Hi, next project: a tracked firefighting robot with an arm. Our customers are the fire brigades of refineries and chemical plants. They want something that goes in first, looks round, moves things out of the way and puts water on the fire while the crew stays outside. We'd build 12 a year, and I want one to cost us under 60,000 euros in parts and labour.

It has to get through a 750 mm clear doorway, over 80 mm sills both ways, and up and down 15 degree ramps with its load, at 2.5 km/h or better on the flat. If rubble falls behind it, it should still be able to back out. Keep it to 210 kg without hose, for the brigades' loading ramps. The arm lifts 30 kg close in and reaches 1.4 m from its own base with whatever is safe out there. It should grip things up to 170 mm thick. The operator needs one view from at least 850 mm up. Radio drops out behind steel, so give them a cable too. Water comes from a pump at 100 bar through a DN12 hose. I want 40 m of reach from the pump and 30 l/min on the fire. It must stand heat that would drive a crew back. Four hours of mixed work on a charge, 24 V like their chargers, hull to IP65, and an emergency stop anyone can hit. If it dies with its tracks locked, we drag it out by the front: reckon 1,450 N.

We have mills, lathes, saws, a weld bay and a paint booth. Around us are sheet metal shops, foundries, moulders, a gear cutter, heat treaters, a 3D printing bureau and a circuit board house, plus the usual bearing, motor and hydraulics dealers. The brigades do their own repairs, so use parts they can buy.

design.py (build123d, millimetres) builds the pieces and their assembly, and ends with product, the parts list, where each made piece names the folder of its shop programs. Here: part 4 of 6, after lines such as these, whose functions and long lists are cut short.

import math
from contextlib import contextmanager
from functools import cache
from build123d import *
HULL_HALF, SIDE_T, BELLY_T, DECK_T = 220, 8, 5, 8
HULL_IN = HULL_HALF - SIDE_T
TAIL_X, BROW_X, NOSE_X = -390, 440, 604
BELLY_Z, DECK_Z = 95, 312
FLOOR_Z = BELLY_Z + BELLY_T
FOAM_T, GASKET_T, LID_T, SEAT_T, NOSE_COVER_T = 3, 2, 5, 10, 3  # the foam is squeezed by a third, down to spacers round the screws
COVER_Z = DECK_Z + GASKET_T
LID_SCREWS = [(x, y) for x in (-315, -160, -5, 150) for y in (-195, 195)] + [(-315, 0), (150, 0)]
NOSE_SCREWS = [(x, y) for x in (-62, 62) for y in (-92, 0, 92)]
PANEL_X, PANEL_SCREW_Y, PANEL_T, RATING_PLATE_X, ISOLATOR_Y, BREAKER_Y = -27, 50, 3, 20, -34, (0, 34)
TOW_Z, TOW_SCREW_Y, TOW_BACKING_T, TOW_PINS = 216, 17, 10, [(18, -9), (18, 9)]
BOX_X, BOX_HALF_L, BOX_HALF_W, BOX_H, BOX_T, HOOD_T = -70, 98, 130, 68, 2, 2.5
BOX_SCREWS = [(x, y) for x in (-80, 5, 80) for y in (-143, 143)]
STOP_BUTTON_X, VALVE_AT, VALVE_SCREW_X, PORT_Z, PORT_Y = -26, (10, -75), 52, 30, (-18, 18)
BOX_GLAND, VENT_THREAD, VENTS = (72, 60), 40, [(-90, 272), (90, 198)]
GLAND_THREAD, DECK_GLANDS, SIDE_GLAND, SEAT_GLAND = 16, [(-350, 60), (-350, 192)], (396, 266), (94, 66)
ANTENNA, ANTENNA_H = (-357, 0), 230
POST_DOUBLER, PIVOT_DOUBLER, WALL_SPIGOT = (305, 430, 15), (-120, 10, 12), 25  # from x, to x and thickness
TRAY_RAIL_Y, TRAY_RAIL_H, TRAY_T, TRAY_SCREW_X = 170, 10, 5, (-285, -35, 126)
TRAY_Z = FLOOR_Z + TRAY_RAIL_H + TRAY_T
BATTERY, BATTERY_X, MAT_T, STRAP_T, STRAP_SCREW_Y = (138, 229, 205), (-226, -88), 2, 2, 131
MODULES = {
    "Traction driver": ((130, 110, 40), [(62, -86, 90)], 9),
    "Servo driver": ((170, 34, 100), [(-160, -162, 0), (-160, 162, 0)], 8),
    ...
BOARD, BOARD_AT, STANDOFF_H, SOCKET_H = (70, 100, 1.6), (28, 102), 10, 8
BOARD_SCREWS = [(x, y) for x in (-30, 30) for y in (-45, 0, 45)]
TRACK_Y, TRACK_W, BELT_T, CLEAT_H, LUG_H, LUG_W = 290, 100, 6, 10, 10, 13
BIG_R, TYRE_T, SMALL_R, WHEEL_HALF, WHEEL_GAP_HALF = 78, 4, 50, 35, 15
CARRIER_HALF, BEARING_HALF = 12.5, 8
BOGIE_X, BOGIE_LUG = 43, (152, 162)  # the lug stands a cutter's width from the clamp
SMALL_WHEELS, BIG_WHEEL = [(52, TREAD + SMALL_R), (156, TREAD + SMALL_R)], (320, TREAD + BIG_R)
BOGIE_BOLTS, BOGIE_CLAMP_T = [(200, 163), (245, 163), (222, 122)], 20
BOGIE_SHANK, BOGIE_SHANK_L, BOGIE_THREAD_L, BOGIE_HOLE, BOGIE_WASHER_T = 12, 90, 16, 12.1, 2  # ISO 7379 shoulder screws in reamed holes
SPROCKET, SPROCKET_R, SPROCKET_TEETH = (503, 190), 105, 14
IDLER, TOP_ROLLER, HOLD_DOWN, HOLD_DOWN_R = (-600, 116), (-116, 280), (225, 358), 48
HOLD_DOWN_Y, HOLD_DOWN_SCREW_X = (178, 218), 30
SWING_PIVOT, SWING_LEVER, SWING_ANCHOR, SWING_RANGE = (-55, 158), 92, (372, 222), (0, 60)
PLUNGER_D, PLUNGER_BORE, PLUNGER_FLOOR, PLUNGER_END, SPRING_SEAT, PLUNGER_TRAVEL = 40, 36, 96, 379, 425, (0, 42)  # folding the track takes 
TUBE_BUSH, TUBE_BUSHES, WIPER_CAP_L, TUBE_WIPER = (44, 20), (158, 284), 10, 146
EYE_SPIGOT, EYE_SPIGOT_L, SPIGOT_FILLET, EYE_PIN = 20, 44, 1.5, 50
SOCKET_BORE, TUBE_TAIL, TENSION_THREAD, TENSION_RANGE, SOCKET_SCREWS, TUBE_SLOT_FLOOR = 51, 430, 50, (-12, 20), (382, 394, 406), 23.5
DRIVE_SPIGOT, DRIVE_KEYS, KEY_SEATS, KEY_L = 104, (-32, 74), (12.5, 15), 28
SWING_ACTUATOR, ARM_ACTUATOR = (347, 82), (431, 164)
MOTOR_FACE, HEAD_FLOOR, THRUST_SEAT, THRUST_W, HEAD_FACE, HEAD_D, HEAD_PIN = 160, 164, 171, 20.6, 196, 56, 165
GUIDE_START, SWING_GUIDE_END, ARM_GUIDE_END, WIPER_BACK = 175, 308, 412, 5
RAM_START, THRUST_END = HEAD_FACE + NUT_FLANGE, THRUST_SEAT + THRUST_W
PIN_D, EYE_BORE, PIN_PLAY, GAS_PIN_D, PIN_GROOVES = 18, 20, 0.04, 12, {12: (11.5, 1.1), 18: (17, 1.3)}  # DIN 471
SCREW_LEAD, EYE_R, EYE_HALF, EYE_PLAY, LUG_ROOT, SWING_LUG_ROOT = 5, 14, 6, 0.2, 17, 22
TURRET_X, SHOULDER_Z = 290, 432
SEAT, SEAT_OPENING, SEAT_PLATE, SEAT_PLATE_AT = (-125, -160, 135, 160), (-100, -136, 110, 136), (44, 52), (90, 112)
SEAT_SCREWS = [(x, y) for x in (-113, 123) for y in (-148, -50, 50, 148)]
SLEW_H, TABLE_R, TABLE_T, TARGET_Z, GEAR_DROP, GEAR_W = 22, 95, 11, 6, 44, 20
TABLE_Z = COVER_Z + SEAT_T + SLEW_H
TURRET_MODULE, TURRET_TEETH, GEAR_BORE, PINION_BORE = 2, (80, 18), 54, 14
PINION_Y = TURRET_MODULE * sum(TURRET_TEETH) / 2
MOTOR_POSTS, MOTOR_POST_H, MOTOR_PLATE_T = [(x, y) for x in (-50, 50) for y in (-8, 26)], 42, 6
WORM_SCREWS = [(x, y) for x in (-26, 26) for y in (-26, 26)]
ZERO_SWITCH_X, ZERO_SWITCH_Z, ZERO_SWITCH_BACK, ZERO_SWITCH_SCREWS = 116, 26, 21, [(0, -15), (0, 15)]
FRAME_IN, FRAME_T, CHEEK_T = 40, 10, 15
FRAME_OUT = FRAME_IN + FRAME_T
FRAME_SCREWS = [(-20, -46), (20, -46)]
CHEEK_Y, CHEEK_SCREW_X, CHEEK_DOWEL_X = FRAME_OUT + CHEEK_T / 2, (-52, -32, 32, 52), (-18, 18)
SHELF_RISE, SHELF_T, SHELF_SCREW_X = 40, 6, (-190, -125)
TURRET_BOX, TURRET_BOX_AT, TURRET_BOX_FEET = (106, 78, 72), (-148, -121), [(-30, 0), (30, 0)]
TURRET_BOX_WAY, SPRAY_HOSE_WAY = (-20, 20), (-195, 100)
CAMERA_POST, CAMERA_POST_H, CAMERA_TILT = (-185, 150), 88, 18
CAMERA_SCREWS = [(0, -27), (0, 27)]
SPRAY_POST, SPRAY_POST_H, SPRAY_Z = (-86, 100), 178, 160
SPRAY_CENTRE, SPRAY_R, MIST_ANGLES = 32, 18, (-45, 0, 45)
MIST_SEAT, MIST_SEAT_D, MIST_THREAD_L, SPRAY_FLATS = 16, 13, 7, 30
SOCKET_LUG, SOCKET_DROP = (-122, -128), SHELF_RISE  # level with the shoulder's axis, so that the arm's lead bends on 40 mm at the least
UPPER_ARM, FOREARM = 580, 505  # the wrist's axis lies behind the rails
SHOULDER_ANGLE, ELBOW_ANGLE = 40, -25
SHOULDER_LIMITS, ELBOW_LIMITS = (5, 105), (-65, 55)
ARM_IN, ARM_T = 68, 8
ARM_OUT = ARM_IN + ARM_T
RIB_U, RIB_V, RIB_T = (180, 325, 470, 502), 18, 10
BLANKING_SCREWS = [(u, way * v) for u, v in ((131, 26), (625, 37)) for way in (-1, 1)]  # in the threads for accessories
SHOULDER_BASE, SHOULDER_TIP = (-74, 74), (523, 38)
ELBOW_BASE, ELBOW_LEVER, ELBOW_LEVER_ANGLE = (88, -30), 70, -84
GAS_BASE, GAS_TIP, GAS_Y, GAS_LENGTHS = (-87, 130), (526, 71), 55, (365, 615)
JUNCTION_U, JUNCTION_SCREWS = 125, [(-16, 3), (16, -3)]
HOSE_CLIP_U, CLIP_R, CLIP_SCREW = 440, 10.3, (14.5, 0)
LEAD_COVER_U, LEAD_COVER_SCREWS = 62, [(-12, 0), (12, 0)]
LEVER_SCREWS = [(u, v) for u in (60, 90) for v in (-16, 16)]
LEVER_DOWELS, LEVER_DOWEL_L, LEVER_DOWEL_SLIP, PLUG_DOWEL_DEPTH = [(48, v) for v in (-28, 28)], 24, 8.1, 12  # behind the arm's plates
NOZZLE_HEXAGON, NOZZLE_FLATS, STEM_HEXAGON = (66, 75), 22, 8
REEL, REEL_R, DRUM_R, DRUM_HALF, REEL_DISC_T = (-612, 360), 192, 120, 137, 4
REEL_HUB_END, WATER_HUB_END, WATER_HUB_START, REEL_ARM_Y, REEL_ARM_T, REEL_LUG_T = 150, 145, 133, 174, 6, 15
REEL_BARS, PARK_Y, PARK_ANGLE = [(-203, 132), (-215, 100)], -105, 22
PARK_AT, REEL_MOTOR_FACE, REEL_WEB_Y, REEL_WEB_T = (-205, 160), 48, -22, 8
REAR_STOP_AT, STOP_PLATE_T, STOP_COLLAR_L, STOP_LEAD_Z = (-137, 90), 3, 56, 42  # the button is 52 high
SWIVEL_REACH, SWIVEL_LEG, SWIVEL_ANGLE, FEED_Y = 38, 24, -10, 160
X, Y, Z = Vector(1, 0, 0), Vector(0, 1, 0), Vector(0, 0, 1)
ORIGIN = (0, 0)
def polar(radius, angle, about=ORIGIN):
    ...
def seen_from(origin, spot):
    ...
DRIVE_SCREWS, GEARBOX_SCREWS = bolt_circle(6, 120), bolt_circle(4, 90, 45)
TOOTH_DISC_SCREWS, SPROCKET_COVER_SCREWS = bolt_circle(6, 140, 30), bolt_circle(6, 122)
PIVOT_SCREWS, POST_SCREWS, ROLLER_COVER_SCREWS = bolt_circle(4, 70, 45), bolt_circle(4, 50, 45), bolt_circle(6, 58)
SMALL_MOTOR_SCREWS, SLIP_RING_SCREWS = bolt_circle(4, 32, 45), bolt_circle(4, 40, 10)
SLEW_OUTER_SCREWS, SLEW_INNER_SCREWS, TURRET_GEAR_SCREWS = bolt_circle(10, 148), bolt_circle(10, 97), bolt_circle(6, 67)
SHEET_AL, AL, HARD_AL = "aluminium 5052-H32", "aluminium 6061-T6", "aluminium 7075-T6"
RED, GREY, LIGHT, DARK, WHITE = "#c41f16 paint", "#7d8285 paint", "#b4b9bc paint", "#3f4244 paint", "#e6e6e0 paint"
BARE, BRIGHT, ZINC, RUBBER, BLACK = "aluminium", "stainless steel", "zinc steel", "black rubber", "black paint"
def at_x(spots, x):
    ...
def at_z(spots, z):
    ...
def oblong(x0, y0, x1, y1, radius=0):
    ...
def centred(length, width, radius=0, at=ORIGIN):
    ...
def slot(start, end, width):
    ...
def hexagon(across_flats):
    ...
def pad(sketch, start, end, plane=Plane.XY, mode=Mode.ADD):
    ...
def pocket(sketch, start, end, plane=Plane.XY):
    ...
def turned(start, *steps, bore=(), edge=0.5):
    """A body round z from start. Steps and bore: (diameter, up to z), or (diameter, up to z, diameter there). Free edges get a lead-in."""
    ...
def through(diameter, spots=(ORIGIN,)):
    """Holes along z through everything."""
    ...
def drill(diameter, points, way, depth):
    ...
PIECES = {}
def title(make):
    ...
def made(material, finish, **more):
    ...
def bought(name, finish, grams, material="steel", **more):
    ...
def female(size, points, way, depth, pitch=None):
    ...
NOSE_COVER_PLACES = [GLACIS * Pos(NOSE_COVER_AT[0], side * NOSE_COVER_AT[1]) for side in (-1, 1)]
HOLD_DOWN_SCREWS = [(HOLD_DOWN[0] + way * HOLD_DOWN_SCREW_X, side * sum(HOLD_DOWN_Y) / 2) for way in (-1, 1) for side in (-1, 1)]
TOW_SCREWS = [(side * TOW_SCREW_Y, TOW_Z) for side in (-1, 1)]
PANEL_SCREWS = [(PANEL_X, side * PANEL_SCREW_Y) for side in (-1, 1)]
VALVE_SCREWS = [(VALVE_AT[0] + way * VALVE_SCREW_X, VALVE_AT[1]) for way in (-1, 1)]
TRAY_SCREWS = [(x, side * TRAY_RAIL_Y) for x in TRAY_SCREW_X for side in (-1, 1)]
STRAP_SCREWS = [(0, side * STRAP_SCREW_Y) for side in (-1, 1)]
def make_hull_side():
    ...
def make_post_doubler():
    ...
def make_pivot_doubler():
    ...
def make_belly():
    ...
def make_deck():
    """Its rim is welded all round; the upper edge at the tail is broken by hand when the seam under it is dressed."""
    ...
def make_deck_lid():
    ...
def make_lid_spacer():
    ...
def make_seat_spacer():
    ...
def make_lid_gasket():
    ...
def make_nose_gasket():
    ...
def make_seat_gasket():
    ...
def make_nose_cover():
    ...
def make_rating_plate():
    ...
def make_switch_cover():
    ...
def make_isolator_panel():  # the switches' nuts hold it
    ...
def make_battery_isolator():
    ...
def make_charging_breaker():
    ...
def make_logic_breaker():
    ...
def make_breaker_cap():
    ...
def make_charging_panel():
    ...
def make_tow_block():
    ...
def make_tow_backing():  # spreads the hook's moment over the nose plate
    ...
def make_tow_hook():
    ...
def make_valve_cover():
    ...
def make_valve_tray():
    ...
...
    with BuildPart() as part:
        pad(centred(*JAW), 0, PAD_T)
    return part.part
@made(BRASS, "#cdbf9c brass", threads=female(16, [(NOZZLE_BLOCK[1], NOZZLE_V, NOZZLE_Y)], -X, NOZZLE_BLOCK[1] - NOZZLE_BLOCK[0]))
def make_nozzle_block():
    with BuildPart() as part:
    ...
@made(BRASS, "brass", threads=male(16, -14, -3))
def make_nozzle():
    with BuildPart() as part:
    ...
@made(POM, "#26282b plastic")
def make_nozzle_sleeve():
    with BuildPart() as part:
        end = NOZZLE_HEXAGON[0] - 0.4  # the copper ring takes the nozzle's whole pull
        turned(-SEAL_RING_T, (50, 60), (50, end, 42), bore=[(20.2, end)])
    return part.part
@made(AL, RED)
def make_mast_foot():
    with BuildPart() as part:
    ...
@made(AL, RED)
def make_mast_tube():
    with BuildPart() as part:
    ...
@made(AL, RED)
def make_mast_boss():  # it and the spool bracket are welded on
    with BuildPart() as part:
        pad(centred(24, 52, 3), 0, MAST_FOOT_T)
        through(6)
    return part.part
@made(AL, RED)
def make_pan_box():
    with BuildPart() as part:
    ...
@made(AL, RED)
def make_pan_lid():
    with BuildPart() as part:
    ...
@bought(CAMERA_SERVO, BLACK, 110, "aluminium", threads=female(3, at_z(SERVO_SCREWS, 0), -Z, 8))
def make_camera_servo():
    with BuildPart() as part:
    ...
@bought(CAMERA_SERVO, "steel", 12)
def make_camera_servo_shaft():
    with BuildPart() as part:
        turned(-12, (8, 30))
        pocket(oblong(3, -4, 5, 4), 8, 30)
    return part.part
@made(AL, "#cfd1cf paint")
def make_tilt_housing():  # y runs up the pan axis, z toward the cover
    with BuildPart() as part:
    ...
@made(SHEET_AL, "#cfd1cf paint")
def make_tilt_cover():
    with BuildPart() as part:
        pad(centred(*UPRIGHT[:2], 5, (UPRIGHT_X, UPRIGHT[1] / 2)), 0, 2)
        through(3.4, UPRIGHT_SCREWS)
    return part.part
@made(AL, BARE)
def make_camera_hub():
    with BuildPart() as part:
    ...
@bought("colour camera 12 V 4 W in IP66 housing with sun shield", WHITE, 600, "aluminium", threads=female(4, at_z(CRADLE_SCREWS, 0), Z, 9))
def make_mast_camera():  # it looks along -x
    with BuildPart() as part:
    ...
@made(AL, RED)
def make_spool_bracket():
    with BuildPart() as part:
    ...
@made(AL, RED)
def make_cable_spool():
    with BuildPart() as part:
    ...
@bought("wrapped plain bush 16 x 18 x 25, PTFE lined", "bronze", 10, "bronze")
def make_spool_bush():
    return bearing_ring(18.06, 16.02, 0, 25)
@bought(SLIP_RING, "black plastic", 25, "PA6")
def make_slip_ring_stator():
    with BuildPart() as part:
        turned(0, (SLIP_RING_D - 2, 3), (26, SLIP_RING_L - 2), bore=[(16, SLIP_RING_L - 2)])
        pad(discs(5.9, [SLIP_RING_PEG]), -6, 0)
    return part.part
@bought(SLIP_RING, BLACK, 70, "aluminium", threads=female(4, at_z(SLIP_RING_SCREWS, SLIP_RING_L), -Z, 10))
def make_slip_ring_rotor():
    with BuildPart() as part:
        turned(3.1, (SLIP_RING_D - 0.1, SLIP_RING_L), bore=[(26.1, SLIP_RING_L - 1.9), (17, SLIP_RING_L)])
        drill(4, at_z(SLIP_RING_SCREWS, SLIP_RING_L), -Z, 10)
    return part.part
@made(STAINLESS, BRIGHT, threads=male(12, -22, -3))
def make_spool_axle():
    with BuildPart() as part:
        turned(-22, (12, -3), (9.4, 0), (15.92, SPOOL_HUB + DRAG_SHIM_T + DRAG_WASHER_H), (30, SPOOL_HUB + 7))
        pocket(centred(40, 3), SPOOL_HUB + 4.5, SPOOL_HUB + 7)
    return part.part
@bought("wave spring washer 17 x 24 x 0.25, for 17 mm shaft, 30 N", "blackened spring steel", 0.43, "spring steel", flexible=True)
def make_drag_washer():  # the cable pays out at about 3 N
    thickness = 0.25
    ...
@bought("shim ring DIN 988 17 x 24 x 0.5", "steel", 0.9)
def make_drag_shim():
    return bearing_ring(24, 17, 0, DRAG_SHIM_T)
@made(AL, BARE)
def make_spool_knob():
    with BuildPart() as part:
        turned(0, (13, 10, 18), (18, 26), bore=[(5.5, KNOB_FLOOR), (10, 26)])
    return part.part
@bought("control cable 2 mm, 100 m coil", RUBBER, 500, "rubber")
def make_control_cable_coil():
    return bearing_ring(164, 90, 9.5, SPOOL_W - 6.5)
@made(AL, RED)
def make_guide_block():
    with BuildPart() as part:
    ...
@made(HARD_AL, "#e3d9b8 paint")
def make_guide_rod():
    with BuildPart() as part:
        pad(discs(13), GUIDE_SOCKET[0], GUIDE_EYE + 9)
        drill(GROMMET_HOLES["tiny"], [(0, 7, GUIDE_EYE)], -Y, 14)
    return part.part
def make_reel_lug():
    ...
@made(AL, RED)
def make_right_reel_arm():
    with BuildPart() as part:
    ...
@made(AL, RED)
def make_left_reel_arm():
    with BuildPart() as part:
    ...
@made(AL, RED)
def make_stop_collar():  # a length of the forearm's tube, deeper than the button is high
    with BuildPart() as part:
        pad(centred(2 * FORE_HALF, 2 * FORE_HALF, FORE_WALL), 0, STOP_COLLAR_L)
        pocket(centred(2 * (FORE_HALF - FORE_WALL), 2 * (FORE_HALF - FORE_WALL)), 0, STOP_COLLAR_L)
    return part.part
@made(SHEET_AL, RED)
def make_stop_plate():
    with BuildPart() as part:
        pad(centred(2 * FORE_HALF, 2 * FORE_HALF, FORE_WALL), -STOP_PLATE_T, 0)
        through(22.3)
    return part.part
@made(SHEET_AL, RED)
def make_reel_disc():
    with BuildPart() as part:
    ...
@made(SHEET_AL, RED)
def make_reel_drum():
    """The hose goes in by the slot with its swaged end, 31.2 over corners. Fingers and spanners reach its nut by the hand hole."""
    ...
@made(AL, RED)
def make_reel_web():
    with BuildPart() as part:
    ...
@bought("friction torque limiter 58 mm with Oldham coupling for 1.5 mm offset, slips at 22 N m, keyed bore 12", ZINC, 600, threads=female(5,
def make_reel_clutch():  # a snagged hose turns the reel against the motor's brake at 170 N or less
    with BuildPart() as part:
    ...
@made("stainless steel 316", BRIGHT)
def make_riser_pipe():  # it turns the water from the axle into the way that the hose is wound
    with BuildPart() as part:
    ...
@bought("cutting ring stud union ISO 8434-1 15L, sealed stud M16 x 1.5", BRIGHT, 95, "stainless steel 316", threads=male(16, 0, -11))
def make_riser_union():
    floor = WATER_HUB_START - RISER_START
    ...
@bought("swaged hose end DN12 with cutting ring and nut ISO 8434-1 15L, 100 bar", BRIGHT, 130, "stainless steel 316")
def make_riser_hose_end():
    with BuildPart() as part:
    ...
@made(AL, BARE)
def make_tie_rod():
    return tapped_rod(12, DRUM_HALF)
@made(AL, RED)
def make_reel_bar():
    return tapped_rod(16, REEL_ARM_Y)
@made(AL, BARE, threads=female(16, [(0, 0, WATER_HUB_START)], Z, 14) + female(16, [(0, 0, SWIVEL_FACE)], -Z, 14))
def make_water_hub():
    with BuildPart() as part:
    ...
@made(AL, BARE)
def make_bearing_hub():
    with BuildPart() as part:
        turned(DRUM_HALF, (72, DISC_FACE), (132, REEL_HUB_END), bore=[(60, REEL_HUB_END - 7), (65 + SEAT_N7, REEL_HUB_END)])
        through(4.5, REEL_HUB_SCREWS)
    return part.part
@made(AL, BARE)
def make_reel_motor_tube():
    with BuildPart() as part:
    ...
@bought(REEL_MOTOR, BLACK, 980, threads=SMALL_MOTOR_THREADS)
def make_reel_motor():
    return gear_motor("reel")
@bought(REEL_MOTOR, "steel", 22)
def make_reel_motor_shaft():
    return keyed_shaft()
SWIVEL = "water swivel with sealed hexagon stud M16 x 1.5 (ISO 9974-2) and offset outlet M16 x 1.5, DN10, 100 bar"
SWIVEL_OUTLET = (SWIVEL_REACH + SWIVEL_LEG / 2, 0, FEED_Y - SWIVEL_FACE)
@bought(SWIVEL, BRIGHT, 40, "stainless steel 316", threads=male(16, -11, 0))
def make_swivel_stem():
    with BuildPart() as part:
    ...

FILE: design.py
@bought(SWIVEL, DARK, 300, "stainless steel 316", threads=female(16, [SWIVEL_OUTLET], -X, 13))
def make_swivel_body():
    outlet, down = SWIVEL_OUTLET[2], SWIVEL_REACH - 4
    with BuildPart() as part:
        turned(STEM_HEXAGON + 0.1, (28, 33))
        pad(slot(ORIGIN, (SWIVEL_REACH, 0), 20), 12, 31)
        pad(centred(SWIVEL_LEG, SWIVEL_LEG, 2, (SWIVEL_REACH, 0)), outlet - SWIVEL_LEG / 2, 12)
        drill(15.1, [(0, 0, STEM_HEXAGON)], Z, 20)
        drill(19.1, [(0, 0, STEM_HEXAGON + 4.9)], Z, 3.2)
        drill(10, [(0, 0, 22)], X, down)
        drill(11, [(down, 0, 28)], -Z, 34 - outlet)
        drill(16, [SWIVEL_OUTLET], -X, 15)
    return part.part


@bought("compact high-pressure water hose DN12, 100 bar, bend radius 90, 50 m coil", "#242628 rubber", 12000, "rubber")
def make_hose_coil():
    with BuildPart() as part:
        turns, hose = 14, 19.5
        crown = REEL_R - 6 - hose / 2
        with BuildSketch(Plane.XZ):
            with Locations(((DRUM_R + crown) / 2, 0)):
                Rectangle(crown - DRUM_R, turns * hose)
            with Locations(*[(crown, (k + 0.5 - turns / 2) * hose) for k in range(turns)]):
                Circle(hose / 2 - 0.25)
        revolve(axis=Axis.Z)
    return part.part


PARK_WAY = Vector(*polar(1, PARK_ANGLE))


@made(AL, RED)
def make_hose_park():  # the hose's free end is screwed into it for travel
    with BuildPart() as part:
        head = Pos(*PARK_AT) * Rot(0, 0, PARK_ANGLE) * oblong(-20, -22, 0, 15, 3)
        pad(head, -10, 10)
        pad(slot(*REEL_BARS, 32), -10, 10)
        through(16.1, REEL_BARS)
        drill(16, [(*PARK_AT, 0)], -PARK_WAY, 20)
        drill(5, [(REEL_BARS[1][0], REEL_BARS[1][1] - 16, 0)], Y, 12)
    return part.part


# ---------------------------------------------------------------- screws and dowels
STANDARDS = {"Cap screw": "ISO4762", "Button screw": "ISO7380", "Sunk screw": "ISO10642", "Set screw": "ISO4026"}
CAP_HEAD = {3: 5.5, 4: 7, 5: 8.5, 6: 10, 8: 13, 10: 16}
BUTTON_HEAD = {3: 5.7, 4: 7.6, 5: 9.5, 6: 10.5, 8: 14}
SOCKET = {3: 2, 4: 2.5, 5: 3, 6: 4, 8: 5}
CAP_SOCKET = {3: 2.5, 4: 3, 5: 4, 6: 5, 8: 6, 10: 8}


def make_fastener(kind, size, length):
    with BuildPart() as part:
        if kind == "Dowel":
            turned(0, (size + 0.012, length))
        elif kind == "Cap screw":
            turned(-length, (size, 0), (CAP_HEAD[size], size), edge=0)
        elif kind == "Button screw":
            head = BUTTON_HEAD[size]
            turned(-length, (size, 0), (head, 0.1 * size), (head, 0.38 * size, 0.76 * head), (0.76 * head, 0.55 * size, 0.46 * head), edge=0)
        elif kind == "Sunk screw":
            turned(-length, (size, -0.62 * size), (size, 0, 2.24 * size), edge=0)
        else:
            turned(-length, (size, 0), edge=0)
        if kind != "Dowel":
            top = part.part.bounding_box().max.Z
            pocket(hexagon(size / 2 if kind == "Set screw" else (CAP_SOCKET if kind == "Cap screw" else SOCKET)[size]), top - 0.4 * size, top + 1)
    return part.part


# ---------------------------------------------------------------- assembly records
PLACES, BODIES, FASTENERS, BARRELS = {}, {"hull": []}, {}, {}
JOINS, JOINTS, LOOPS, COUPLES, STOPS, DRIVES, SPRINGS, CABLES, ORDER = ([] for _ in range(9))
BENCHES = [ORDER]


def spot(frame, point=(0, 0, 0)):
    return [round(v, 4) for v in (frame * Pos(*point)).position]


def heading(frame, way=Z):
    return [round(v, 6) for v in (frame * Pos(way)).position - frame.position]


def aimed(point, way, x_way=None):
    return Plane(point, x_dir=x_way, z_dir=way).location


def copy(piece, body, place):
    name = piece if isinstance(piece, str) else title(piece)
    PLACES.setdefault(name, []).append(place)
    BODIES.setdefault(body, []).append(f"{name}-{len(PLACES[name])}")
    return BODIES[body][-1]


def put(names, way, travel):
    BENCHES[-1].append({"put": names, "from": way, "travel": travel} if BENCHES[-1] else {"put": names})


def put_by_hatch(names, back):
    BENCHES[-1].append({"put": names, "path": [back, [0, 0, DECK_Z]]})


def put_along(names, frame, *moves):
    """Straight moves, from the place outward."""
    BENCHES[-1].append({"put": names, "path": [heading(frame, move) for move in moves]})


def fit(piece, body, place, way=Z, travel=300, **joins):
    """One copy, brought in from its own direction way; joins: kind=other copy."""
    name = copy(piece, body, place)
    put([name], heading(place, way), travel)
    JOINS.extend([name, other, kind] for kind, other in joins.items())
    return name


def unit(parts, place, way=Z, travel=300):
    """The parts (piece, body) of one bought unit."""
    names = [copy(piece, body, place) for piece, body in parts]
    put(names, heading(place, way), travel)
    return names


def wind(piece, body, place):
    name = copy(piece, body, place)
    BENCHES[-1].append({"put": [name], "in_place": "wound"})
    return name


@contextmanager
def group(name, frame, way=Z, travel=400):
    """What is built on a bench and then brought in as one."""
    steps = []
    BENCHES[-1].append({"group": name, "steps": steps})
    BENCHES.append(steps)
    yield
    BENCHES.pop()
    put(["@" + name], heading(frame, way), travel)

def fastener(kind, size, length):
    code = f"{'' if kind == 'Dowel' else 'M'}{size}x{length}"
    FASTENERS[f"{kind} {code}"] = (kind, size, length)
    if kind == "Dowel":
        entry = {"bought": f"hardened dowel pin {size} m6 x {length}, stainless C1, ISO 8734", "material": "stainless steel 420"}
    else:
        entry = {"bought": f"{STANDARDS[kind]} {code}"}
    PIECES[f"{kind} {code}"] = {**entry, "finish": BRIGHT}
    return f"{kind} {code}"


def screws(kind, size, length, body, frame, points, way=-Z, hatch=0):
    """Screws whose heads bear at points, their shanks pointing along way; hatch: they come down through the deck so far behind their holes."""
    names = [copy(fastener(f"{kind} screw", size, length), body, frame * aimed(point, -way)) for point in points]
    if hatch:
        put_by_hatch(names, heading(frame, -way * hatch))
    else:
        put(names, heading(frame, -way), length + 40)
    return names


def fit_gasket(piece, spacer, frame, spots):
    fit(piece, "hull", frame)
    put([copy(spacer, "hull", frame * Pos(*at)) for at in spots], heading(frame), 20)


def dowels(size, length, body, frame, points, holder, way=Z):
    return [fit(fastener("Dowel", size, length), body, frame * aimed(point, way) * Pos(0, 0, -length / 2), travel=length + 20, press=holder) for point in points]


def joint(name, kind, on, frame, way=Z, **more):
    """The joint bears the name of the body that it moves."""
    JOINTS.append({"name": name, "type": kind, "on": on, "moves": name, "at": spot(frame), "axis": heading(frame, way), **more})
    return name


def drive(name, motor, rated, peak, speed):
    DRIVES.append({"joint": name, "by": list(motor), "rated": round(rated), "peak": round(peak), "speed": round(speed), "brake": True})


def bearing(outer, inner, housing_body, shaft_body, place, housing, way=Z):
    rings = unit([(outer, housing_body), (inner, shaft_body)], place, way)
    JOINS.append([rings[0], housing, "press"])
    return rings[1]


# ---------------------------------------------------------------- frames
WORLD, SIDE, FLIP = Location(), Plane.XZ.location, Rot(180, 0, 0)
ALONG = Plane.YZ.location
TURRET_AXIS = Pos(TURRET_X, 0, 0)
SHOULDER = SIDE * Pos(TURRET_X, SHOULDER_Z)
UPPER = SHOULDER * Rot(0, 0, SHOULDER_ANGLE)
FORE = UPPER * Pos(UPPER_ARM, 0) * Rot(0, 0, ELBOW_ANGLE)
HAND = FORE * Pos(FOREARM, 0)
TOOL, GRIP, NOZZLE = HAND * ALONG, HAND * Rot(-90, 0, 0), HAND * NOZZLE_ON_YOKE
SHELF = TURRET_AXIS * Pos(0, 0, SHOULDER_Z + SHELF_RISE)
VALVE_BOX = Pos(BOX_X, 0, COVER_Z + LID_T)
SIDES = {"right": -1, "left": 1}


def outboard(side, at, y):
    """A frame on one side of the robot: z points outward, y up."""
    return aimed((at[0], side * y, at[1]), Y * side, X * -side)


def abreast(side, inner, thickness):
    """Where a plate lies in a side view, its inner face so far from the middle."""
    return Pos(0, 0, inner if side < 0 else -inner - thickness)


# ---------------------------------------------------------------- building it, in order
def weld_hull():
    """TIG fillet welds, watertight."""
    belly = fit(make_belly, "hull", WORLD)
    for side in SIDES.values():
        fit(make_tray_rail, "hull", Pos(0, side * TRAY_RAIL_Y, FLOOR_Z), weld=belly)
        fit(make_reel_lug, "hull", SIDE * Pos(*REEL) * abreast(side, REEL_ARM_Y - REEL_LUG_T, REEL_LUG_T), -X, weld=belly)
    walls = [fit(make_hull_side, "hull", SIDE * abreast(side, HULL_IN, SIDE_T), Z * -side, weld=belly) for side in SIDES.values()]
    doublers = [fit(piece, "hull", SIDE * abreast(side, HULL_IN - thickness, thickness), Y, weld=wall) for side, wall in zip(SIDES.values(), walls)
                for piece, (_, _, thickness) in ((make_post_doubler, POST_DOUBLER), (make_pivot_doubler, PIVOT_DOUBLER))]
    deck = fit(make_deck, "hull", WORLD, weld=belly)
    JOINS.extend([deck, plate, "weld"] for plate in walls + doublers)
    JOINS.extend([plate, belly, "weld"] for plate in doublers)
    tow = SIDE * Pos(NOSE_X, TOW_Z)
    block = fit(make_tow_block, "hull", tow, X)
    put_by_hatch([copy(make_tow_backing, "hull", Pos(NOSE_X - BELLY_T, 0) * ALONG)], [-300, 0, 0])
    screws("Cap", 8, 25, "hull", WORLD, at_x(TOW_SCREWS, NOSE_X - BELLY_T - TOW_BACKING_T), X, hatch=300)
    fit(make_tow_hook, "hull", tow, X)
    dowels(8, 50, "hull", tow, at_z(TOW_PINS, 0), block)
    for point in at_x(VENTS, TAIL_X):
        fit(make_vent_plug, "hull", aimed(point, -X), travel=60)
        put_by_hatch([copy(make_vent_nut, "hull", aimed(point, X, Y) * Pos(0, 0, BELLY_T))], [150, 0, 0])


def fit_wheel(name, carrier_body, carrier, seat, side, big):
    """Two discs clamped on a live axle, the carrier's bearing between them."""
    centre = seat.position
    out = outboard(side, (centre.X, centre.Z), TRACK_Y)
    joint(name, "hinge", carrier_body, Pos(centre), Y)
    bearing(make_bearing_3202_outer, make_bearing_3202_inner, carrier_body, name, seat, carrier)
    fit(make_bore_circlip, carrier_body, seat * Pos(0, 0, BEARING_HALF))
    treads = []
    for k, place in enumerate((out, out * FLIP)):
        if big:
            with group(f"{name} disc {k + 1}", place):
                disc = fit(make_big_wheel, name, place)
                treads.append(fit(make_tyre, name, place, glue=disc))
        else:
            treads.append(fit(make_small_wheel, name, place))
    fit(make_wheel_axle, name, out)
    fit(make_axle_nut, name, out * FLIP * Pos(0, 0, HUB_FACE))
    return name, treads, BIG_R if big else SMALL_R


def fit_bogie(label, side, way):
    frame = aimed((BOGIE_X, side * TRACK_Y, 0), Y * -way, X * way)
    out = -side * way
    wheels = []
    fit(make_bogie_bracket, "hull", frame * Pos(0, 0, -out * (TRACK_Y + CARRIER_HALF - HULL_HALF) / 2), Z * out)
    with group(f"{label} bogie", frame, -Y):
        bogie = fit(make_bogie, "hull", frame)
        for name, at in zip(("inner roller", "outer roller", "wheel"), (*SMALL_WHEELS, BIG_WHEEL)):
            wheels.append(fit_wheel(f"{label} {name}", "hull", bogie, frame * Pos(*at), side, at == BIG_WHEEL))
    fit(make_bogie_clamp, "hull", frame * Pos(0, 0, out * (CARRIER_HALF + BOGIE_CLAMP_T / 2)), Z * out)
    seats = [frame * aimed(point, Z * -out) for point in at_z(BOGIE_BOLTS, out * (HULL_IN - TRACK_Y))]
    for piece, lift in ((make_bogie_washer, 0), (make_bogie_screw, BOGIE_WASHER_T)):
        put_by_hatch([copy(piece, "hull", seat * Pos(0, 0, lift)) for seat in seats], heading(seats[0], Z * 270))
    return wheels


def fit_final_drive(label, side):
    out = outboard(side, SPROCKET, HULL_HALF)
    axis = Pos(out.position)
    track, rotor = joint(f"{label} track", "hinge", "hull", axis, Y), joint(f"{label} track rotor", "hinge", "hull", axis, Y)
    with group(f"{label} final drive", out):
        housing = fit(make_drive_housing, "hull", out)
        inner = bearing(make_bearing_6206_outer, make_bearing_6206_inner, "hull", track, out * Pos(0, 0, DRIVE_BEARINGS[0]), housing, -Z)
        shaft = fit(make_drive_shaft, track, out, -Z, press=inner)
        fit(make_bearing_spacer, track, out)
        outer = bearing(make_bearing_6206_outer, make_bearing_6206_inner, "hull", track, out * Pos(0, 0, DRIVE_BEARINGS[1]), housing)
        JOINS.append([outer, shaft, "press"])
        fit(make_shaft_seal, "hull", out * Pos(0, 0, DRIVE_SEAL + 7) * FLIP, -Z, press=housing)
        with group(f"{label} seal sleeve", out):
            fit(make_seal_sleeve, track, out)
            fit(make_sleeve_ring, track, out * Pos(0, 0, SLEEVE_RING))
        for z, radius in zip(DRIVE_KEYS, KEY_SEATS):
            fit(make_drive_key, track, out * Pos(radius, 0, z), X)
        _, carrier, stator, armature, *_ = unit([(make_traction_gear_case, "hull"), (make_traction_planet_carrier, track), (make_traction_stator, "hull"),
                                                 (make_traction_rotor, rotor), (make_traction_brake, "hull"), (make_traction_encoder, "hull")], out, -Z)
        screws("Cap", 6, 25, "hull", out, at_z(GEARBOX_SCREWS, GEARBOX_FLANGE), Z)
    screws("Cap", 8, 18, "hull", out, at_z(DRIVE_SCREWS, DRIVE_FLANGE_T))
    with group(f"{label} sprocket", out):
        fit(make_sprocket_drum, track, out)
        sprocket = fit(make_sprocket, track, out, -Z)
        fit(make_sprocket_rim, track, out, -Z)
        screws("Sunk", 8, 40, track, out, at_z(TOOTH_DISC_SCREWS, TOOTH_DISC[0] - RIM_WEB_T), Z)
    fit(make_end_washer, track, out * Pos(0, 0, SHAFT_END + 0.5))
    screws("Cap", 10, 20, track, out, [(0, 0, SHAFT_END + 0.5 + END_WASHER_T)])
    fit(make_sprocket_cover, track, out * Pos(0, 0, DRUM_FACE))
    screws("Button", 5, 12, track, out, at_z(SPROCKET_COVER_SCREWS, DRUM_FACE + 3))
    COUPLES.append({"follows": rotor, "drive": track, "ratio": 45, "between": [armature, carrier], "unit": True})
    drive(track, (stator, armature), 54, 140, 3300 / 45 * 6)  # 3.0 km/h
    return track, sprocket


THRUST = 2 * math.pi * 0.9 / SCREW_LEAD  # kN for each N m, on a ball screw
ARM_TORQUES, SWING_TORQUES = (10, 13), (5.4, 8.8)  # rated and peak; the drivers hold the swings' current down
RAM_SPEED = 92 / 60 * SCREW_LEAD


def fit_actuator(link, base_body, base, tip, pivot, way, sizes, torques, guide, ram, screw, nut, wiper):
    """A screw actuator from the point base to the point tip, which turns link about pivot."""
    closed, stroke = sizes
    line = (tip - base).normalized()
    frame = aimed(base, line, Z - line * line.Z)
    out = (tip - base).length - closed
    slid, BARRELS[link] = frame * Pos(0, 0, out), frame
    barrel = joint(f"{link} actuator", "hinge", base_body, Pos(base), Y)
    rod = joint(f"{link} ram", "slide", barrel, frame * Pos(0, 0, RAM_START + out), range=[-out, stroke - out])
    spindle = joint(f"{link} screw", "hinge", barrel, frame * Pos(0, 0, THRUST_SEAT + THRUST_W / 2))
    with group(barrel, WORLD, way):
        head = fit(make_actuator_head, barrel, frame)
        motor = unit([(make_actuator_motor, barrel), (make_actuator_motor_shaft, spindle)], frame * Pos(0, 0, MOTOR_FACE), -Z)
        screws("Sunk", 4, 12, barrel, frame, at_z(SMALL_MOTOR_SCREWS, HEAD_FLOOR))
        with group(spindle, frame):
            pair = [copy(screw, spindle, frame), copy(nut, rod, slid)]
            put(pair, heading(frame), 300)
            ring = fit(make_thrust_ring, barrel, frame, -Z)
            race, _ = unit([(make_bearing_3204_outer, barrel), (make_bearing_3204_inner, spindle)], frame * Pos(0, 0, THRUST_SEAT), -Z)
            fit(make_lock_nut, spindle, frame * Pos(0, 0, THRUST_SEAT), -Z)
        JOINS.append([race, head, "press"])
        can = fit(make_motor_can, barrel, frame, -Z)
        dowels(4, 8, barrel, frame, [(-HEAD_D / 2 - 1.8, 0, HEAD_PIN)], can, -X)
        for piece, port in zip((make_lead_gland, make_membrane_vent), TAIL_PORTS):
            fit(piece, barrel, frame * aimed(port, -Z, Y), travel=50)
        fit(make_can_ring, barrel, frame * Pos(0, 0, CAN_RING))
        pushed = fit(ram, rod, slid)
        with group(f"{link} guide", frame):
            tube = fit(guide, barrel, frame)
            fit(wiper, barrel, frame * Pos(0, 0, (SWING_GUIDE_END if sizes == SWING_ACTUATOR else ARM_GUIDE_END) - WIPER_BACK))
        fit(make_eye_bush, barrel, frame * Rot(90, 0, 0), press=can)
        fit(make_eye_bush, rod, slid * Pos(0, 0, closed) * Rot(90, 0, 0), press=pushed)
    LOOPS.append({"between": [rod, link], "at": list(tip), "axis": [0, 1, 0]})
    COUPLES.append({"follows": spindle, "drive": rod, "ratio": -360 / SCREW_LEAD, "between": pair, "unit": True})
    STOPS.extend([{"joint": rod, "at": -out, "between": [pair[1], ring]}, {"joint": rod, "at": stroke - out, "between": [pushed, tube]}])
    lever = (pivot - base).cross(line).length
    drive(link, motor, *[THRUST * torque * lever for torque in torques], math.degrees(RAM_SPEED / lever))


SWING_PARTS = (SWING_ACTUATOR, SWING_TORQUES, make_swing_guide, make_swing_ram, make_swing_screw, make_swing_nut, make_swing_wiper)
ARM_PARTS = (ARM_ACTUATOR, ARM_TORQUES, make_arm_guide, make_arm_ram, make_arm_screw, make_arm_nut, make_arm_wiper)


def fit_pin(pin, half, body, place, spacer=None, way=Y, diameter=PIN_D, circlip=make_pin_circlip):
    if spacer:
        fit(spacer, body, place, way, 100)
        fit(spacer, body, place * Rot(0, 180, 0), Vector(-way.X, way.Y), 100)
    shank = fit(pin, body, place)
    fit(circlip, body, place * Pos(0, 0, -half - 0.15 - PIN_GROOVES[diameter][1]), -Z, snap=shank)


def fit_swing_arm(label, side):
    out, anchor = outboard(side, SWING_PIVOT, HULL_HALF), outboard(side, SWING_ANCHOR, TRACK_Y)
    crank_frame = SIDE * Pos(*SWING_PIVOT, -side * TRACK_Y)
    idler, eye = crank_frame * TUBE_ON_CRANK, crank_frame * Pos(0, SWING_LEVER)
    axis = idler * ALONG * Rot(0, 0, 90 + 90 * side)  # y points outward
    swing = joint(f"{label} swing", "hinge", "hull", Pos(crank_frame.position), Y, range=list(SWING_RANGE))
    slider = joint(f"{label} tensioner", "slide", swing, axis * Pos(0, 0, TUBE_BUSHES[0]), range=list(PLUNGER_TRAVEL))
    fit(make_cable_gland, "hull", outboard(side, SIDE_GLAND, HULL_HALF))
    with group(f"{label} swing arm", out):
        crank = fit(make_swing_crank, swing, crank_frame)
        fit(make_tube_socket, swing, axis, -Z, weld=crank)
        for turn in (WORLD, FLIP):
            fit(make_pivot_bush, swing, crank_frame * turn * Pos(0, 0, -CARRIER_HALF), -Z, press=crank)
        with group(slider, axis, -Z):  # a press holds the plunger in while the keys are laid
            tube = fit(make_swing_tube, swing, axis)
            fit(make_tension_nut, swing, axis, -Z)
            for z in TUBE_BUSHES[::-1]:
                fit(make_plunger_bush, swing, axis * Pos(0, 0, z), -Z, press=tube)
            with group(f"{label} wiper cap", axis, -Z):
                fit(make_wiper_cap, swing, axis, press=tube)
                fit(make_plunger_wiper, swing, axis * Pos(0, 0, TUBE_WIPER), -Z)
            springs = [fit(piece, slider, axis * Pos(0, 0, PLUNGER_FLOOR), -Z, 350) for piece in (make_tension_spring, make_inner_spring)]
            plunger = fit(make_plunger, slider, axis, -Z)
            key, _ = (fit(make_stop_key, swing, axis * Rot(0, 0, turn), X, 40) for turn in (0, 180))
        screws("Set", 5, 6, swing, axis, [(0, TUBE_SLOT_FLOOR + 6, z) for z in SOCKET_SCREWS], -Y)
        fork = fit(make_idler_eye, slider, idler, -X)
        dowels(6, 24, slider, idler, [(EYE_PIN, 0, 0)], fork)
        wheels = [fit_wheel(f"{label} idler", slider, fork, idler, side, True),
                  fit_wheel(f"{label} top roller", swing, crank, crank_frame * Pos(*seen_from(SWING_PIVOT, TOP_ROLLER)), side, False)]
        fit_actuator(swing, "hull", anchor.position, eye.position, crank_frame.position, X, *SWING_PARTS)
        fit_pin(make_crank_pin, CARRIER_HALF, swing, eye if side < 0 else eye * FLIP)
    fit(make_pin_circlip, "hull", anchor * Pos(0, 0, EYE_HALF + EYE_PLAY + 0.05))
    fit(make_pivot_cap, "hull", out * Pos(0, 0, CRANK_FACE))
    screws("Cap", 10, 20, "hull", out, [(0, 0, CRANK_FACE + 6)])
    SPRINGS.extend({"copy": spring, "from": [slider, spot(axis, (0, 0, PLUNGER_FLOOR))], "to": [swing, spot(axis, (0, 0, SPRING_SEAT))]} for spring in springs)
    STOPS.extend({"joint": slider, "at": end, "between": [plunger, key]} for end in PLUNGER_TRAVEL)
    return wheels


def fit_hold_down(label, side):
    out = outboard(side, HOLD_DOWN, HOLD_DOWN_Y[1])
    body = joint(f"{label} hold-down roller", "hinge", "hull", Pos(HOLD_DOWN[0], side * TRACK_Y, HOLD_DOWN[1]), Y)
    fit(make_roller_bracket, "hull", outboard(side, HOLD_DOWN, sum(HOLD_DOWN_Y) / 2), Y)
    screws("Cap", 8, 30, "hull", WORLD, at_z([p for p in HOLD_DOWN_SCREWS if p[1] * side > 0], DECK_Z + 22))
    with group(body, out):
        roller = fit(make_ribbed_roller, body, out)
        fit(make_pivot_bush, body, out * Pos(0, 0, ROLLER[0]), -Z, press=roller)
        fit(make_pivot_bush, body, out * Pos(0, 0, ROLLER_RECESS) * FLIP, -Z, press=roller)
        fit(make_roller_axle, "hull", out)
        fit(make_roller_spacer, "hull", out, -Z)
    fit(make_roller_cover, body, out * Pos(0, 0, ROLLER[1]))
    screws("Button", 4, 10, body, out, at_z(ROLLER_COVER_SCREWS, ROLLER[1] + 3))


def fit_running_gear(label, side):
    post, pivot = outboard(side, SWING_ANCHOR, HULL_HALF), outboard(side, SWING_PIVOT, HULL_HALF)
    fit(make_swing_pivot, "hull", pivot)
    screws("Cap", 8, 30, "hull", pivot, at_z(PIVOT_SCREWS, 10))
    fit(make_actuator_post, "hull", post)
    screws("Cap", 8, 30, "hull", post, at_z(POST_SCREWS, 8))
    track, sprocket = fit_final_drive(label, side)
    wheels = fit_bogie(f"{label} front", side, 1) + fit_bogie(f"{label} rear", side, -1)
    swung = fit_swing_arm(label, side)
    fit_hold_down(label, side)
    belt = wind(make_track, "hull", SIDE * Pos(0, 0, -side * TRACK_Y))
    COUPLES.extend({"follows": name, "drive": track, "between": [treads[0], sprocket], "belt": belt} for name, treads, _ in wheels + swung)


def fit_equipment():
    tray = Pos(0, 0, TRAY_Z)
    with group("equipment tray", WORLD):
        fit(make_equipment_tray, "hull", tray * Pos(0, 0, -TRAY_T))
        for name, (_, places, _) in MODULES.items():
            for x, y, turn in places:
                place = tray * Pos(x, y) * Rot(0, 0, turn)
                fit(name, "hull", place)
                screws("Cap", 5, 8, "hull", place, at_z(module_ears(name), 3))
        board = tray * Pos(*BOARD_AT)
        for at in BOARD_SCREWS:
            fit(make_board_standoff, "hull", board * Pos(*at))
        card = fit(make_control_board, "hull", board * Pos(0, 0, STANDOFF_H))
        fit(make_tilt_sensor, "hull", board * Pos(0, 0, STANDOFF_H + BOARD[2]), glue=card)
        screws("Cap", 3, 6, "hull", board, at_z(BOARD_SCREWS, STANDOFF_H + BOARD[2]))
    screws("Cap", 6, 14, "hull", tray, at_z(TRAY_SCREWS, 0))
    for x, turn in zip(BATTERY_X, (0, 180)):
        fit(make_battery_mat, "hull", Pos(x, 0, FLOOR_Z), glue="Belly-1")
        fit(make_battery, "hull", Pos(x, 0, FLOOR_Z + MAT_T) * Rot(0, 0, turn))
        fit(make_battery_strap, "hull", tray * Pos(x, 0))
        screws("Cap", 5, 8, "hull", tray * Pos(x, 0), at_z(STRAP_SCREWS, STRAP_T))


def fit_switch_cover(back, face):
    with group("switch cover", back):
        cover = fit(make_switch_cover, "hull", back)
        fit(make_isolator_panel, "hull", face * Pos(PANEL_X, 0))
        switches = ((make_battery_isolator, make_panel_nut), (make_logic_breaker, make_breaker_cap), (make_charging_breaker, make_breaker_cap))
        for y, (switch, nut) in zip((ISOLATOR_Y, *BREAKER_Y), switches):
            fit(switch, "hull", back * Pos(PANEL_X, y), -Z, 80)
            fit(nut, "hull", face * Pos(PANEL_X, y, PANEL_T), travel=40)
    return cover


def fit_charging_cover(back, face):
    cover = fit(make_nose_cover, "hull", back)
    fit(make_charging_panel, "hull", face * Pos(PANEL_X, 0))
    screws("Button", 3, 6, "hull", face, at_z(PANEL_SCREWS, PANEL_T))
    return cover


def close_hull():
    for place, fit_cover in zip(NOSE_COVER_PLACES, (fit_switch_cover, fit_charging_cover)):
        face = place * Pos(0, 0, GASKET_T + NOSE_COVER_T)
        fit_gasket(make_nose_gasket, make_lid_spacer, place, NOSE_SCREWS)
        cover = fit_cover(place * Pos(0, 0, GASKET_T), face)
        screws("Button", 5, 12, "hull", face, at_z(NOSE_SCREWS, 0))
        fit(make_rating_plate, "hull", face * Pos(RATING_PLATE_X, 0), glue=cover)
    for at in DECK_GLANDS:
        fit(make_cable_gland, "hull", Pos(*at, DECK_Z))
    fit(make_antenna, "hull", Pos(*ANTENNA, DECK_Z))
    fit_gasket(make_lid_gasket, make_lid_spacer, Pos(0, 0, DECK_Z), LID_SCREWS)
    fit(make_deck_lid, "hull", Pos(0, 0, COVER_Z), travel=100)
    screws("Button", 5, 16, "hull", WORLD, at_z(LID_SCREWS, COVER_Z + LID_T))
    fit(make_cable_gland, "hull", VALVE_BOX * Pos(*BOX_GLAND), travel=60)
    tray = fit(make_valve_tray, "hull", VALVE_BOX, travel=60)
    fit(make_tiny_grommet, "hull", VALVE_BOX * aimed((1 - BOX_HALF_L, 0, STOP_LEAD_Z), -X), travel=15, press=tray)
    valve = VALVE_BOX * Pos(*VALVE_AT, BOX_T)
    fit(make_valve_block, "hull", valve, travel=80)
    screws("Button", 5, 12, "hull", VALVE_BOX, at_z(VALVE_SCREWS, BOX_T + 4))
    for piece, port, way in ((make_hose_fitting, VALVE_INLET, -X), (make_spray_hose_fitting, VALVE_OUTLETS[0], X), (make_hose_fitting, VALVE_OUTLETS[1], X)):
        fit(piece, "hull", valve * aimed(port, way), travel=90)
    with group("valve cover", WORLD, travel=90):
        top = VALVE_BOX * Pos(STOP_BUTTON_X, 0, BOX_H)
        fit(make_valve_cover, "hull", VALVE_BOX)
        fit(make_stop_button, "hull", top)
        fit(make_panel_nut, "hull", top * Pos(0, 0, -HOOD_T) * FLIP)
    screws("Button", 5, 8, "hull", VALVE_BOX, at_z(BOX_SCREWS, HOOD_T))

def fit_turret():
    table, seat = TURRET_AXIS * Pos(0, 0, TABLE_Z), TURRET_AXIS * Pos(0, 0, COVER_Z)
    worm = TURRET_AXIS * Pos(0, PINION_Y, WORM_FACE_Z)
    turret, pinion_body = joint("turret", "hinge", "hull", table, range=[-160, 160]), joint("turret pinion", "hinge", "hull", worm)
    fit_gasket(make_seat_gasket, make_seat_spacer, TURRET_AXIS * Pos(0, 0, DECK_Z), SEAT_SCREWS)
    with group("slewing unit", WORLD):
        turntable = fit(make_turntable, turret, table)
        dowels(6, 24, turret, table, at_z(CHEEK_DOWELS, 13), turntable)
        for side in SIDES.values():
            fit(make_turret_cheek, turret, outboard(side, (TURRET_X, SHOULDER_Z), FRAME_OUT), Y)
        screws("Sunk", 8, 25, turret, table, at_z(CHEEK_SCREWS, 1), Z)
        dowels(6, 12, turret, table, [(TABLE_R - 6, 0, TARGET_Z)], turntable, X)
        fit(make_bore_seal, turret, table * Pos(0, 0, -13), press=turntable)
        unit([(make_slew_outer_ring, "hull"), (make_slew_inner_ring, turret)], table * Pos(0, 0, -SLEW_H), -Z)
        screws("Cap", 5, 25, turret, table, at_z(SLEW_INNER_SCREWS, 5.4 - SLEW_H), Z)
        base = fit(make_turret_seat, "hull", seat, -Z)
        screws("Cap", 5, 25, "hull", seat, at_z(SLEW_OUTER_SCREWS, 0), Z)
        wheel = fit(make_turret_gear, turret, table * Pos(0, 0, -GEAR_DROP - GEAR_W), -Z)
        screws("Cap", 6, 35, turret, table, at_z(TURRET_GEAR_SCREWS, -GEAR_DROP - GEAR_W), Z)
        for at in MOTOR_POSTS:
            fit(make_motor_post, "hull", worm * Pos(*at, MOTOR_PLATE_T), -Z)
        with group("turret drive", WORLD, -Z):
            fit(make_motor_plate, "hull", worm)
            motor = unit([(make_turret_motor, "hull"), (make_turret_motor_shaft, pinion_body)], worm, -Z)
            screws("Cap", 6, 14, "hull", worm, at_z(WORM_SCREWS, MOTOR_PLATE_T))
            pinion = fit(make_turret_pinion, pinion_body, worm * Pos(0, 0, PINION_SEAT))
            fit(make_pinion_washer, pinion_body, worm * Pos(0, 0, PINION_SEAT + GEAR_W))
            screws("Cap", 6, 14, pinion_body, worm, [(0, 0, PINION_SEAT + GEAR_W + 1.6)])
        screws("Cap", 6, 55, "hull", worm, at_z(MOTOR_POSTS, 0), Z)
    screws("Button", 8, 20, "hull", seat, at_z(SEAT_SCREWS, SEAT_T))
    fit(make_cable_gland, "hull", seat * Pos(*SEAT_GLAND, SEAT_T))
    fit(make_seat_plate, "hull", seat * Pos(*SEAT_PLATE_AT, SEAT_T), travel=30, glue=base)
    block = seat * Pos(ZERO_SWITCH_X, 0, SEAT_T)
    fit(make_switch_block, "hull", block)
    screws("Cap", 4, 30, "hull", block, at_z(ZERO_SWITCH_SCREWS, 22))
    fit(make_zero_switch, "hull", block * aimed((0, 0, ZERO_SWITCH_Z), X))
    fit(make_switch_nut, "hull", block * aimed((15, 0, ZERO_SWITCH_Z), X), travel=30)
    for side in SIDES.values():
        fit(make_turret_frame, turret, SHOULDER * abreast(side, FRAME_IN, FRAME_T), Y)
        screws("Sunk", 8, 25, turret, SHOULDER, at_z(FRAME_SCREWS, -side * (FRAME_OUT + CHEEK_T)), Z * side)
    fit_joint_pin(make_shoulder_pin, turret, SHOULDER)
    screws("Set", 8, 20, turret, SHOULDER, [(0, 12.48 + 20, side * CHEEK_Y) for side in SIDES.values()], -Y)
    ratio = TURRET_TEETH[0] / TURRET_TEETH[1]
    COUPLES.append({"follows": pinion_body, "drive": turret, "ratio": -ratio, "between": [pinion, wheel]})
    drive(turret, motor, 36 * ratio * 0.95, 60 * ratio * 0.95, 11 * 6 / ratio)


def fit_joint_pin(piece, body, frame):
    pin = fit(piece, body, frame)
    holder = fit(make_magnet_holder, body, frame * Pos(0, 0, PIN_HALF), glue=pin)
    fit(make_sensor_magnet, body, frame * Pos(0, 0, PIN_HALF - 3), glue=holder)


def fit_arm_plate(label, side, piece):
    inner = UPPER * Pos(0, 0, -side * ARM_IN)
    out = inner if side < 0 else inner * FLIP
    with group(f"{label} arm plate", out):
        plate = fit(piece, "shoulder", inner)
        for at, bush, cap in ((ORIGIN, make_pivot_bush, make_shoulder_cap), (ELBOW_AT, make_elbow_bush, make_elbow_cap)):
            fit(bush, "shoulder", out * Pos(*at), -Z, press=plate)
            cover = fit(cap, "shoulder", out * Pos(*at, ARM_T))
            if side < 0:
                fit(make_angle_sensor, "shoulder", out * Pos(*at, ARM_T), -Z, glue=cover)
        screws("Sunk", 4, 16, "shoulder", out, at_z(CAP_SCREWS, 0), Z)


def fit_arm():
    upper = joint("shoulder", "hinge", "turret", UPPER, range=[end - SHOULDER_ANGLE for end in SHOULDER_LIMITS])
    fore = joint("elbow", "hinge", upper, FORE, range=[end - ELBOW_ANGLE for end in ELBOW_LIMITS])
    toe, heel = FORE * Pos(*ELBOW_TOE), UPPER * Pos(*ELBOW_BASE)
    above = Vector(heading(UPPER, Y))
    fit_arm_plate("left", 1, make_left_arm_plate)
    with group("forearm", FORE):
        wall = fit(make_forearm, fore, FORE)
        plug = fit(make_forearm_plug, fore, FORE, -X)
        for side in SIDES.values():
            pins = dowels(8, LEVER_DOWEL_L, fore, FORE, at_z(LEVER_DOWELS, -side * (FRAME_OUT - LEVER_DOWEL_L / 2)), plug, Z * -side)
            JOINS.extend([pin, wall, "press"] for pin in pins)
            fit(make_elbow_lever, fore, FORE * abreast(side, FRAME_IN, FRAME_T), Z * -side)
            screws("Button", 8, 25, fore, FORE, at_z(LEVER_SCREWS, -side * FRAME_OUT), Z * side)
        fit_joint_pin(make_elbow_pin, fore, FORE)
        screws("Set", 6, 25, fore, FORE, [(0, 9.98 + 25, side * (FRAME_IN + FRAME_T / 2)) for side in SIDES.values()], -Y)
        fit_actuator(fore, upper, heel.position, toe.position, FORE.position, -above, *ARM_PARTS)
        fit_pin(make_fork_pin, FRAME_OUT, fore, toe, make_fork_sleeve, Vector(*polar(1, -45)))
    fit_arm_plate("right", -1, make_right_arm_plate)
    for u in RIB_U:
        across = UPPER * Pos(u, 0) * ALONG
        rib = fit(make_arm_rib, upper, across, X)
        fit(make_medium_grommet, upper, across * Pos(0, RIB_CABLE_Y, RIB_T / 2), travel=20, press=rib)
    for side in SIDES.values():
        screws("Button", 6, 20, upper, UPPER, at_z(RIB_SCREWS, -side * ARM_OUT), Z * side)
        screws("Button", 6, 8, upper, UPPER, at_z(BLANKING_SCREWS, -side * ARM_OUT), Z * side)
    fit_pin(make_arm_pin, ARM_OUT, upper, heel, make_arm_sleeve, Vector(*polar(1, -105)))
    base, tip = SHOULDER * Pos(*SHOULDER_BASE), UPPER * Pos(*SHOULDER_TIP)
    fit_actuator(upper, "turret", base.position, tip.position, UPPER.position, above, *ARM_PARTS)
    fit_pin(make_fork_pin, FRAME_OUT, "turret", base, make_fork_sleeve, -X)
    fit_pin(make_arm_pin, ARM_OUT, upper, tip, make_arm_sleeve)
    for label, side in SIDES.items():
        foot, head = (SHOULDER * Pos(*GAS_BASE, -side * GAS_Y)).position, (UPPER * Pos(*GAS_TIP, -side * GAS_Y)).position
        line, length = (head - foot).normalized(), (head - foot).length
        frame = aimed(foot, line, Y.cross(line))
        tube = joint(f"{label} gas spring", "hinge", "turret", Pos(foot), Y)
        rod = joint(f"{label} gas spring rod", "slide", tube, frame * Pos(0, 0, 315), range=[end - length for end in GAS_LENGTHS])
        pair = [copy(make_gas_spring_tube, tube, frame), copy(make_gas_spring_rod, rod, frame * Pos(0, 0, length))]
        put(pair, list(above), 200)
        fit(make_shoulder_screw, "turret", aimed(foot - Y * side * (GAS_Y - FRAME_OUT), Y * side))
        LOOPS.append({"between": [rod, upper], "at": list(head), "axis": [0, 1, 0]})
    fit(make_gas_spacer, upper, UPPER * Pos(*GAS_TIP), Y)
    fit_pin(make_gas_pin, ARM_OUT, upper, UPPER * Pos(*GAS_TIP), make_gas_collar, Y, GAS_PIN_D, make_gas_circlip)
    box, cover = UPPER * Pos(JUNCTION_U, 0, ARM_OUT), UPPER * Pos(LEAD_COVER_U, 0, ARM_OUT)
    fit(make_elbow_driver, upper, box)
    shell = fit(make_junction_box, upper, box)
    fit(make_inlet_grommet, upper, box * aimed(JUNCTION_INLET, -X), travel=15, press=shell)
    fit(make_tiny_grommet, upper, box * aimed(SENSOR_INLET, -X), travel=15, press=shell)
    screws("Button", 4, 30, upper, box, at_z(JUNCTION_SCREWS, JUNCTION_H))
    clip = UPPER * Pos(HOSE_CLIP_U, 0, -ARM_OUT) * FLIP
    unit([(make_hose_clip, upper), (make_hose_clip_liner, upper)], clip)
    screws("Cap", 5, 8, upper, clip, [(*CLIP_SCREW, 2 * CLIP_T + 0.2)])
    fit(make_lead_cover, upper, cover)
    screws("Button", 4, 10, upper, cover, at_z(LEAD_COVER_SCREWS, 3))


TURRET_CAMERA = SHELF * Pos(*CAMERA_POST, SHELF_T + CAMERA_POST_H) * Rot(0, -CAMERA_TILT, 0)


def fit_turret_shelf():
    top, box = SHELF * Pos(0, 0, SHELF_T), SHELF * Pos(*TURRET_BOX_AT, SHELF_T)
    lug, post = SHELF * Pos(*SOCKET_LUG, -SOCKET_DROP) * ALONG, top * Pos(*SPRAY_POST)
    with group("turret shelf", WORLD):
        shelf = fit(make_turret_shelf, "turret", SHELF)
        stand = fit(make_camera_post, "turret", top * Pos(*CAMERA_POST), weld=shelf)
        fit(make_camera_plate, "turret", TURRET_CAMERA, weld=stand)
        fit(make_spray_post, "turret", post, weld=shelf)
        fit(make_socket_lug, "turret", lug, -Y, weld=shelf)
        fit(make_large_grommet, "turret", top * Pos(*SPRAY_HOSE_WAY), travel=20, press=shelf)
        fit(make_large_grommet, "turret", box * Pos(*TURRET_BOX_WAY, -SHELF_T) * FLIP, travel=20, press=shelf)
        camera = fit(make_turret_camera, "turret", TURRET_CAMERA * Pos(0, 0, 6))
        fit(make_camera_window, "turret", TURRET_CAMERA * Pos(0, 0, 6), X, 40, glue=camera)
        screws("Cap", 6, 14, "turret", TURRET_CAMERA, at_z(CAMERA_SCREWS, 0), Z)
    screws("Cap", 6, 16, "turret", top, at_z(SHELF_SCREWS, 0))
    fit(make_arm_connector, "turret", lug * Pos(0, 0, 8), travel=60)
    port = post * aimed((20, 0, SPRAY_Z), X, Z)
    with group("spray head", port, travel=60):
        fit(make_spray_head, "turret", port)
        for way in MIST_WAYS:
            fit(make_mist_nozzle, "turret", port * aimed(way * MIST_SEAT + Z * SPRAY_CENTRE, way), travel=30)
        fit(make_sealing_nut, "turret", port, -Z, 40)
    fit(make_spray_hose_fitting, "turret", post * aimed((-20, 0, SPRAY_Z), -X), travel=60)
    fit(make_turret_box, "turret", box)
    fit(make_terminal_block, "turret", box * Pos(0, 0, 4))
    screws("Button", 5, 12, "turret", box, at_z(TURRET_BOX_FEET, 7))
    fit(make_turret_box_lid, "turret", box * Pos(0, 0, TURRET_BOX[2]))
    screws("Button", 3, 10, "turret", box, at_z(lid_screws(TURRET_BOX), TURRET_BOX[2] + 3))
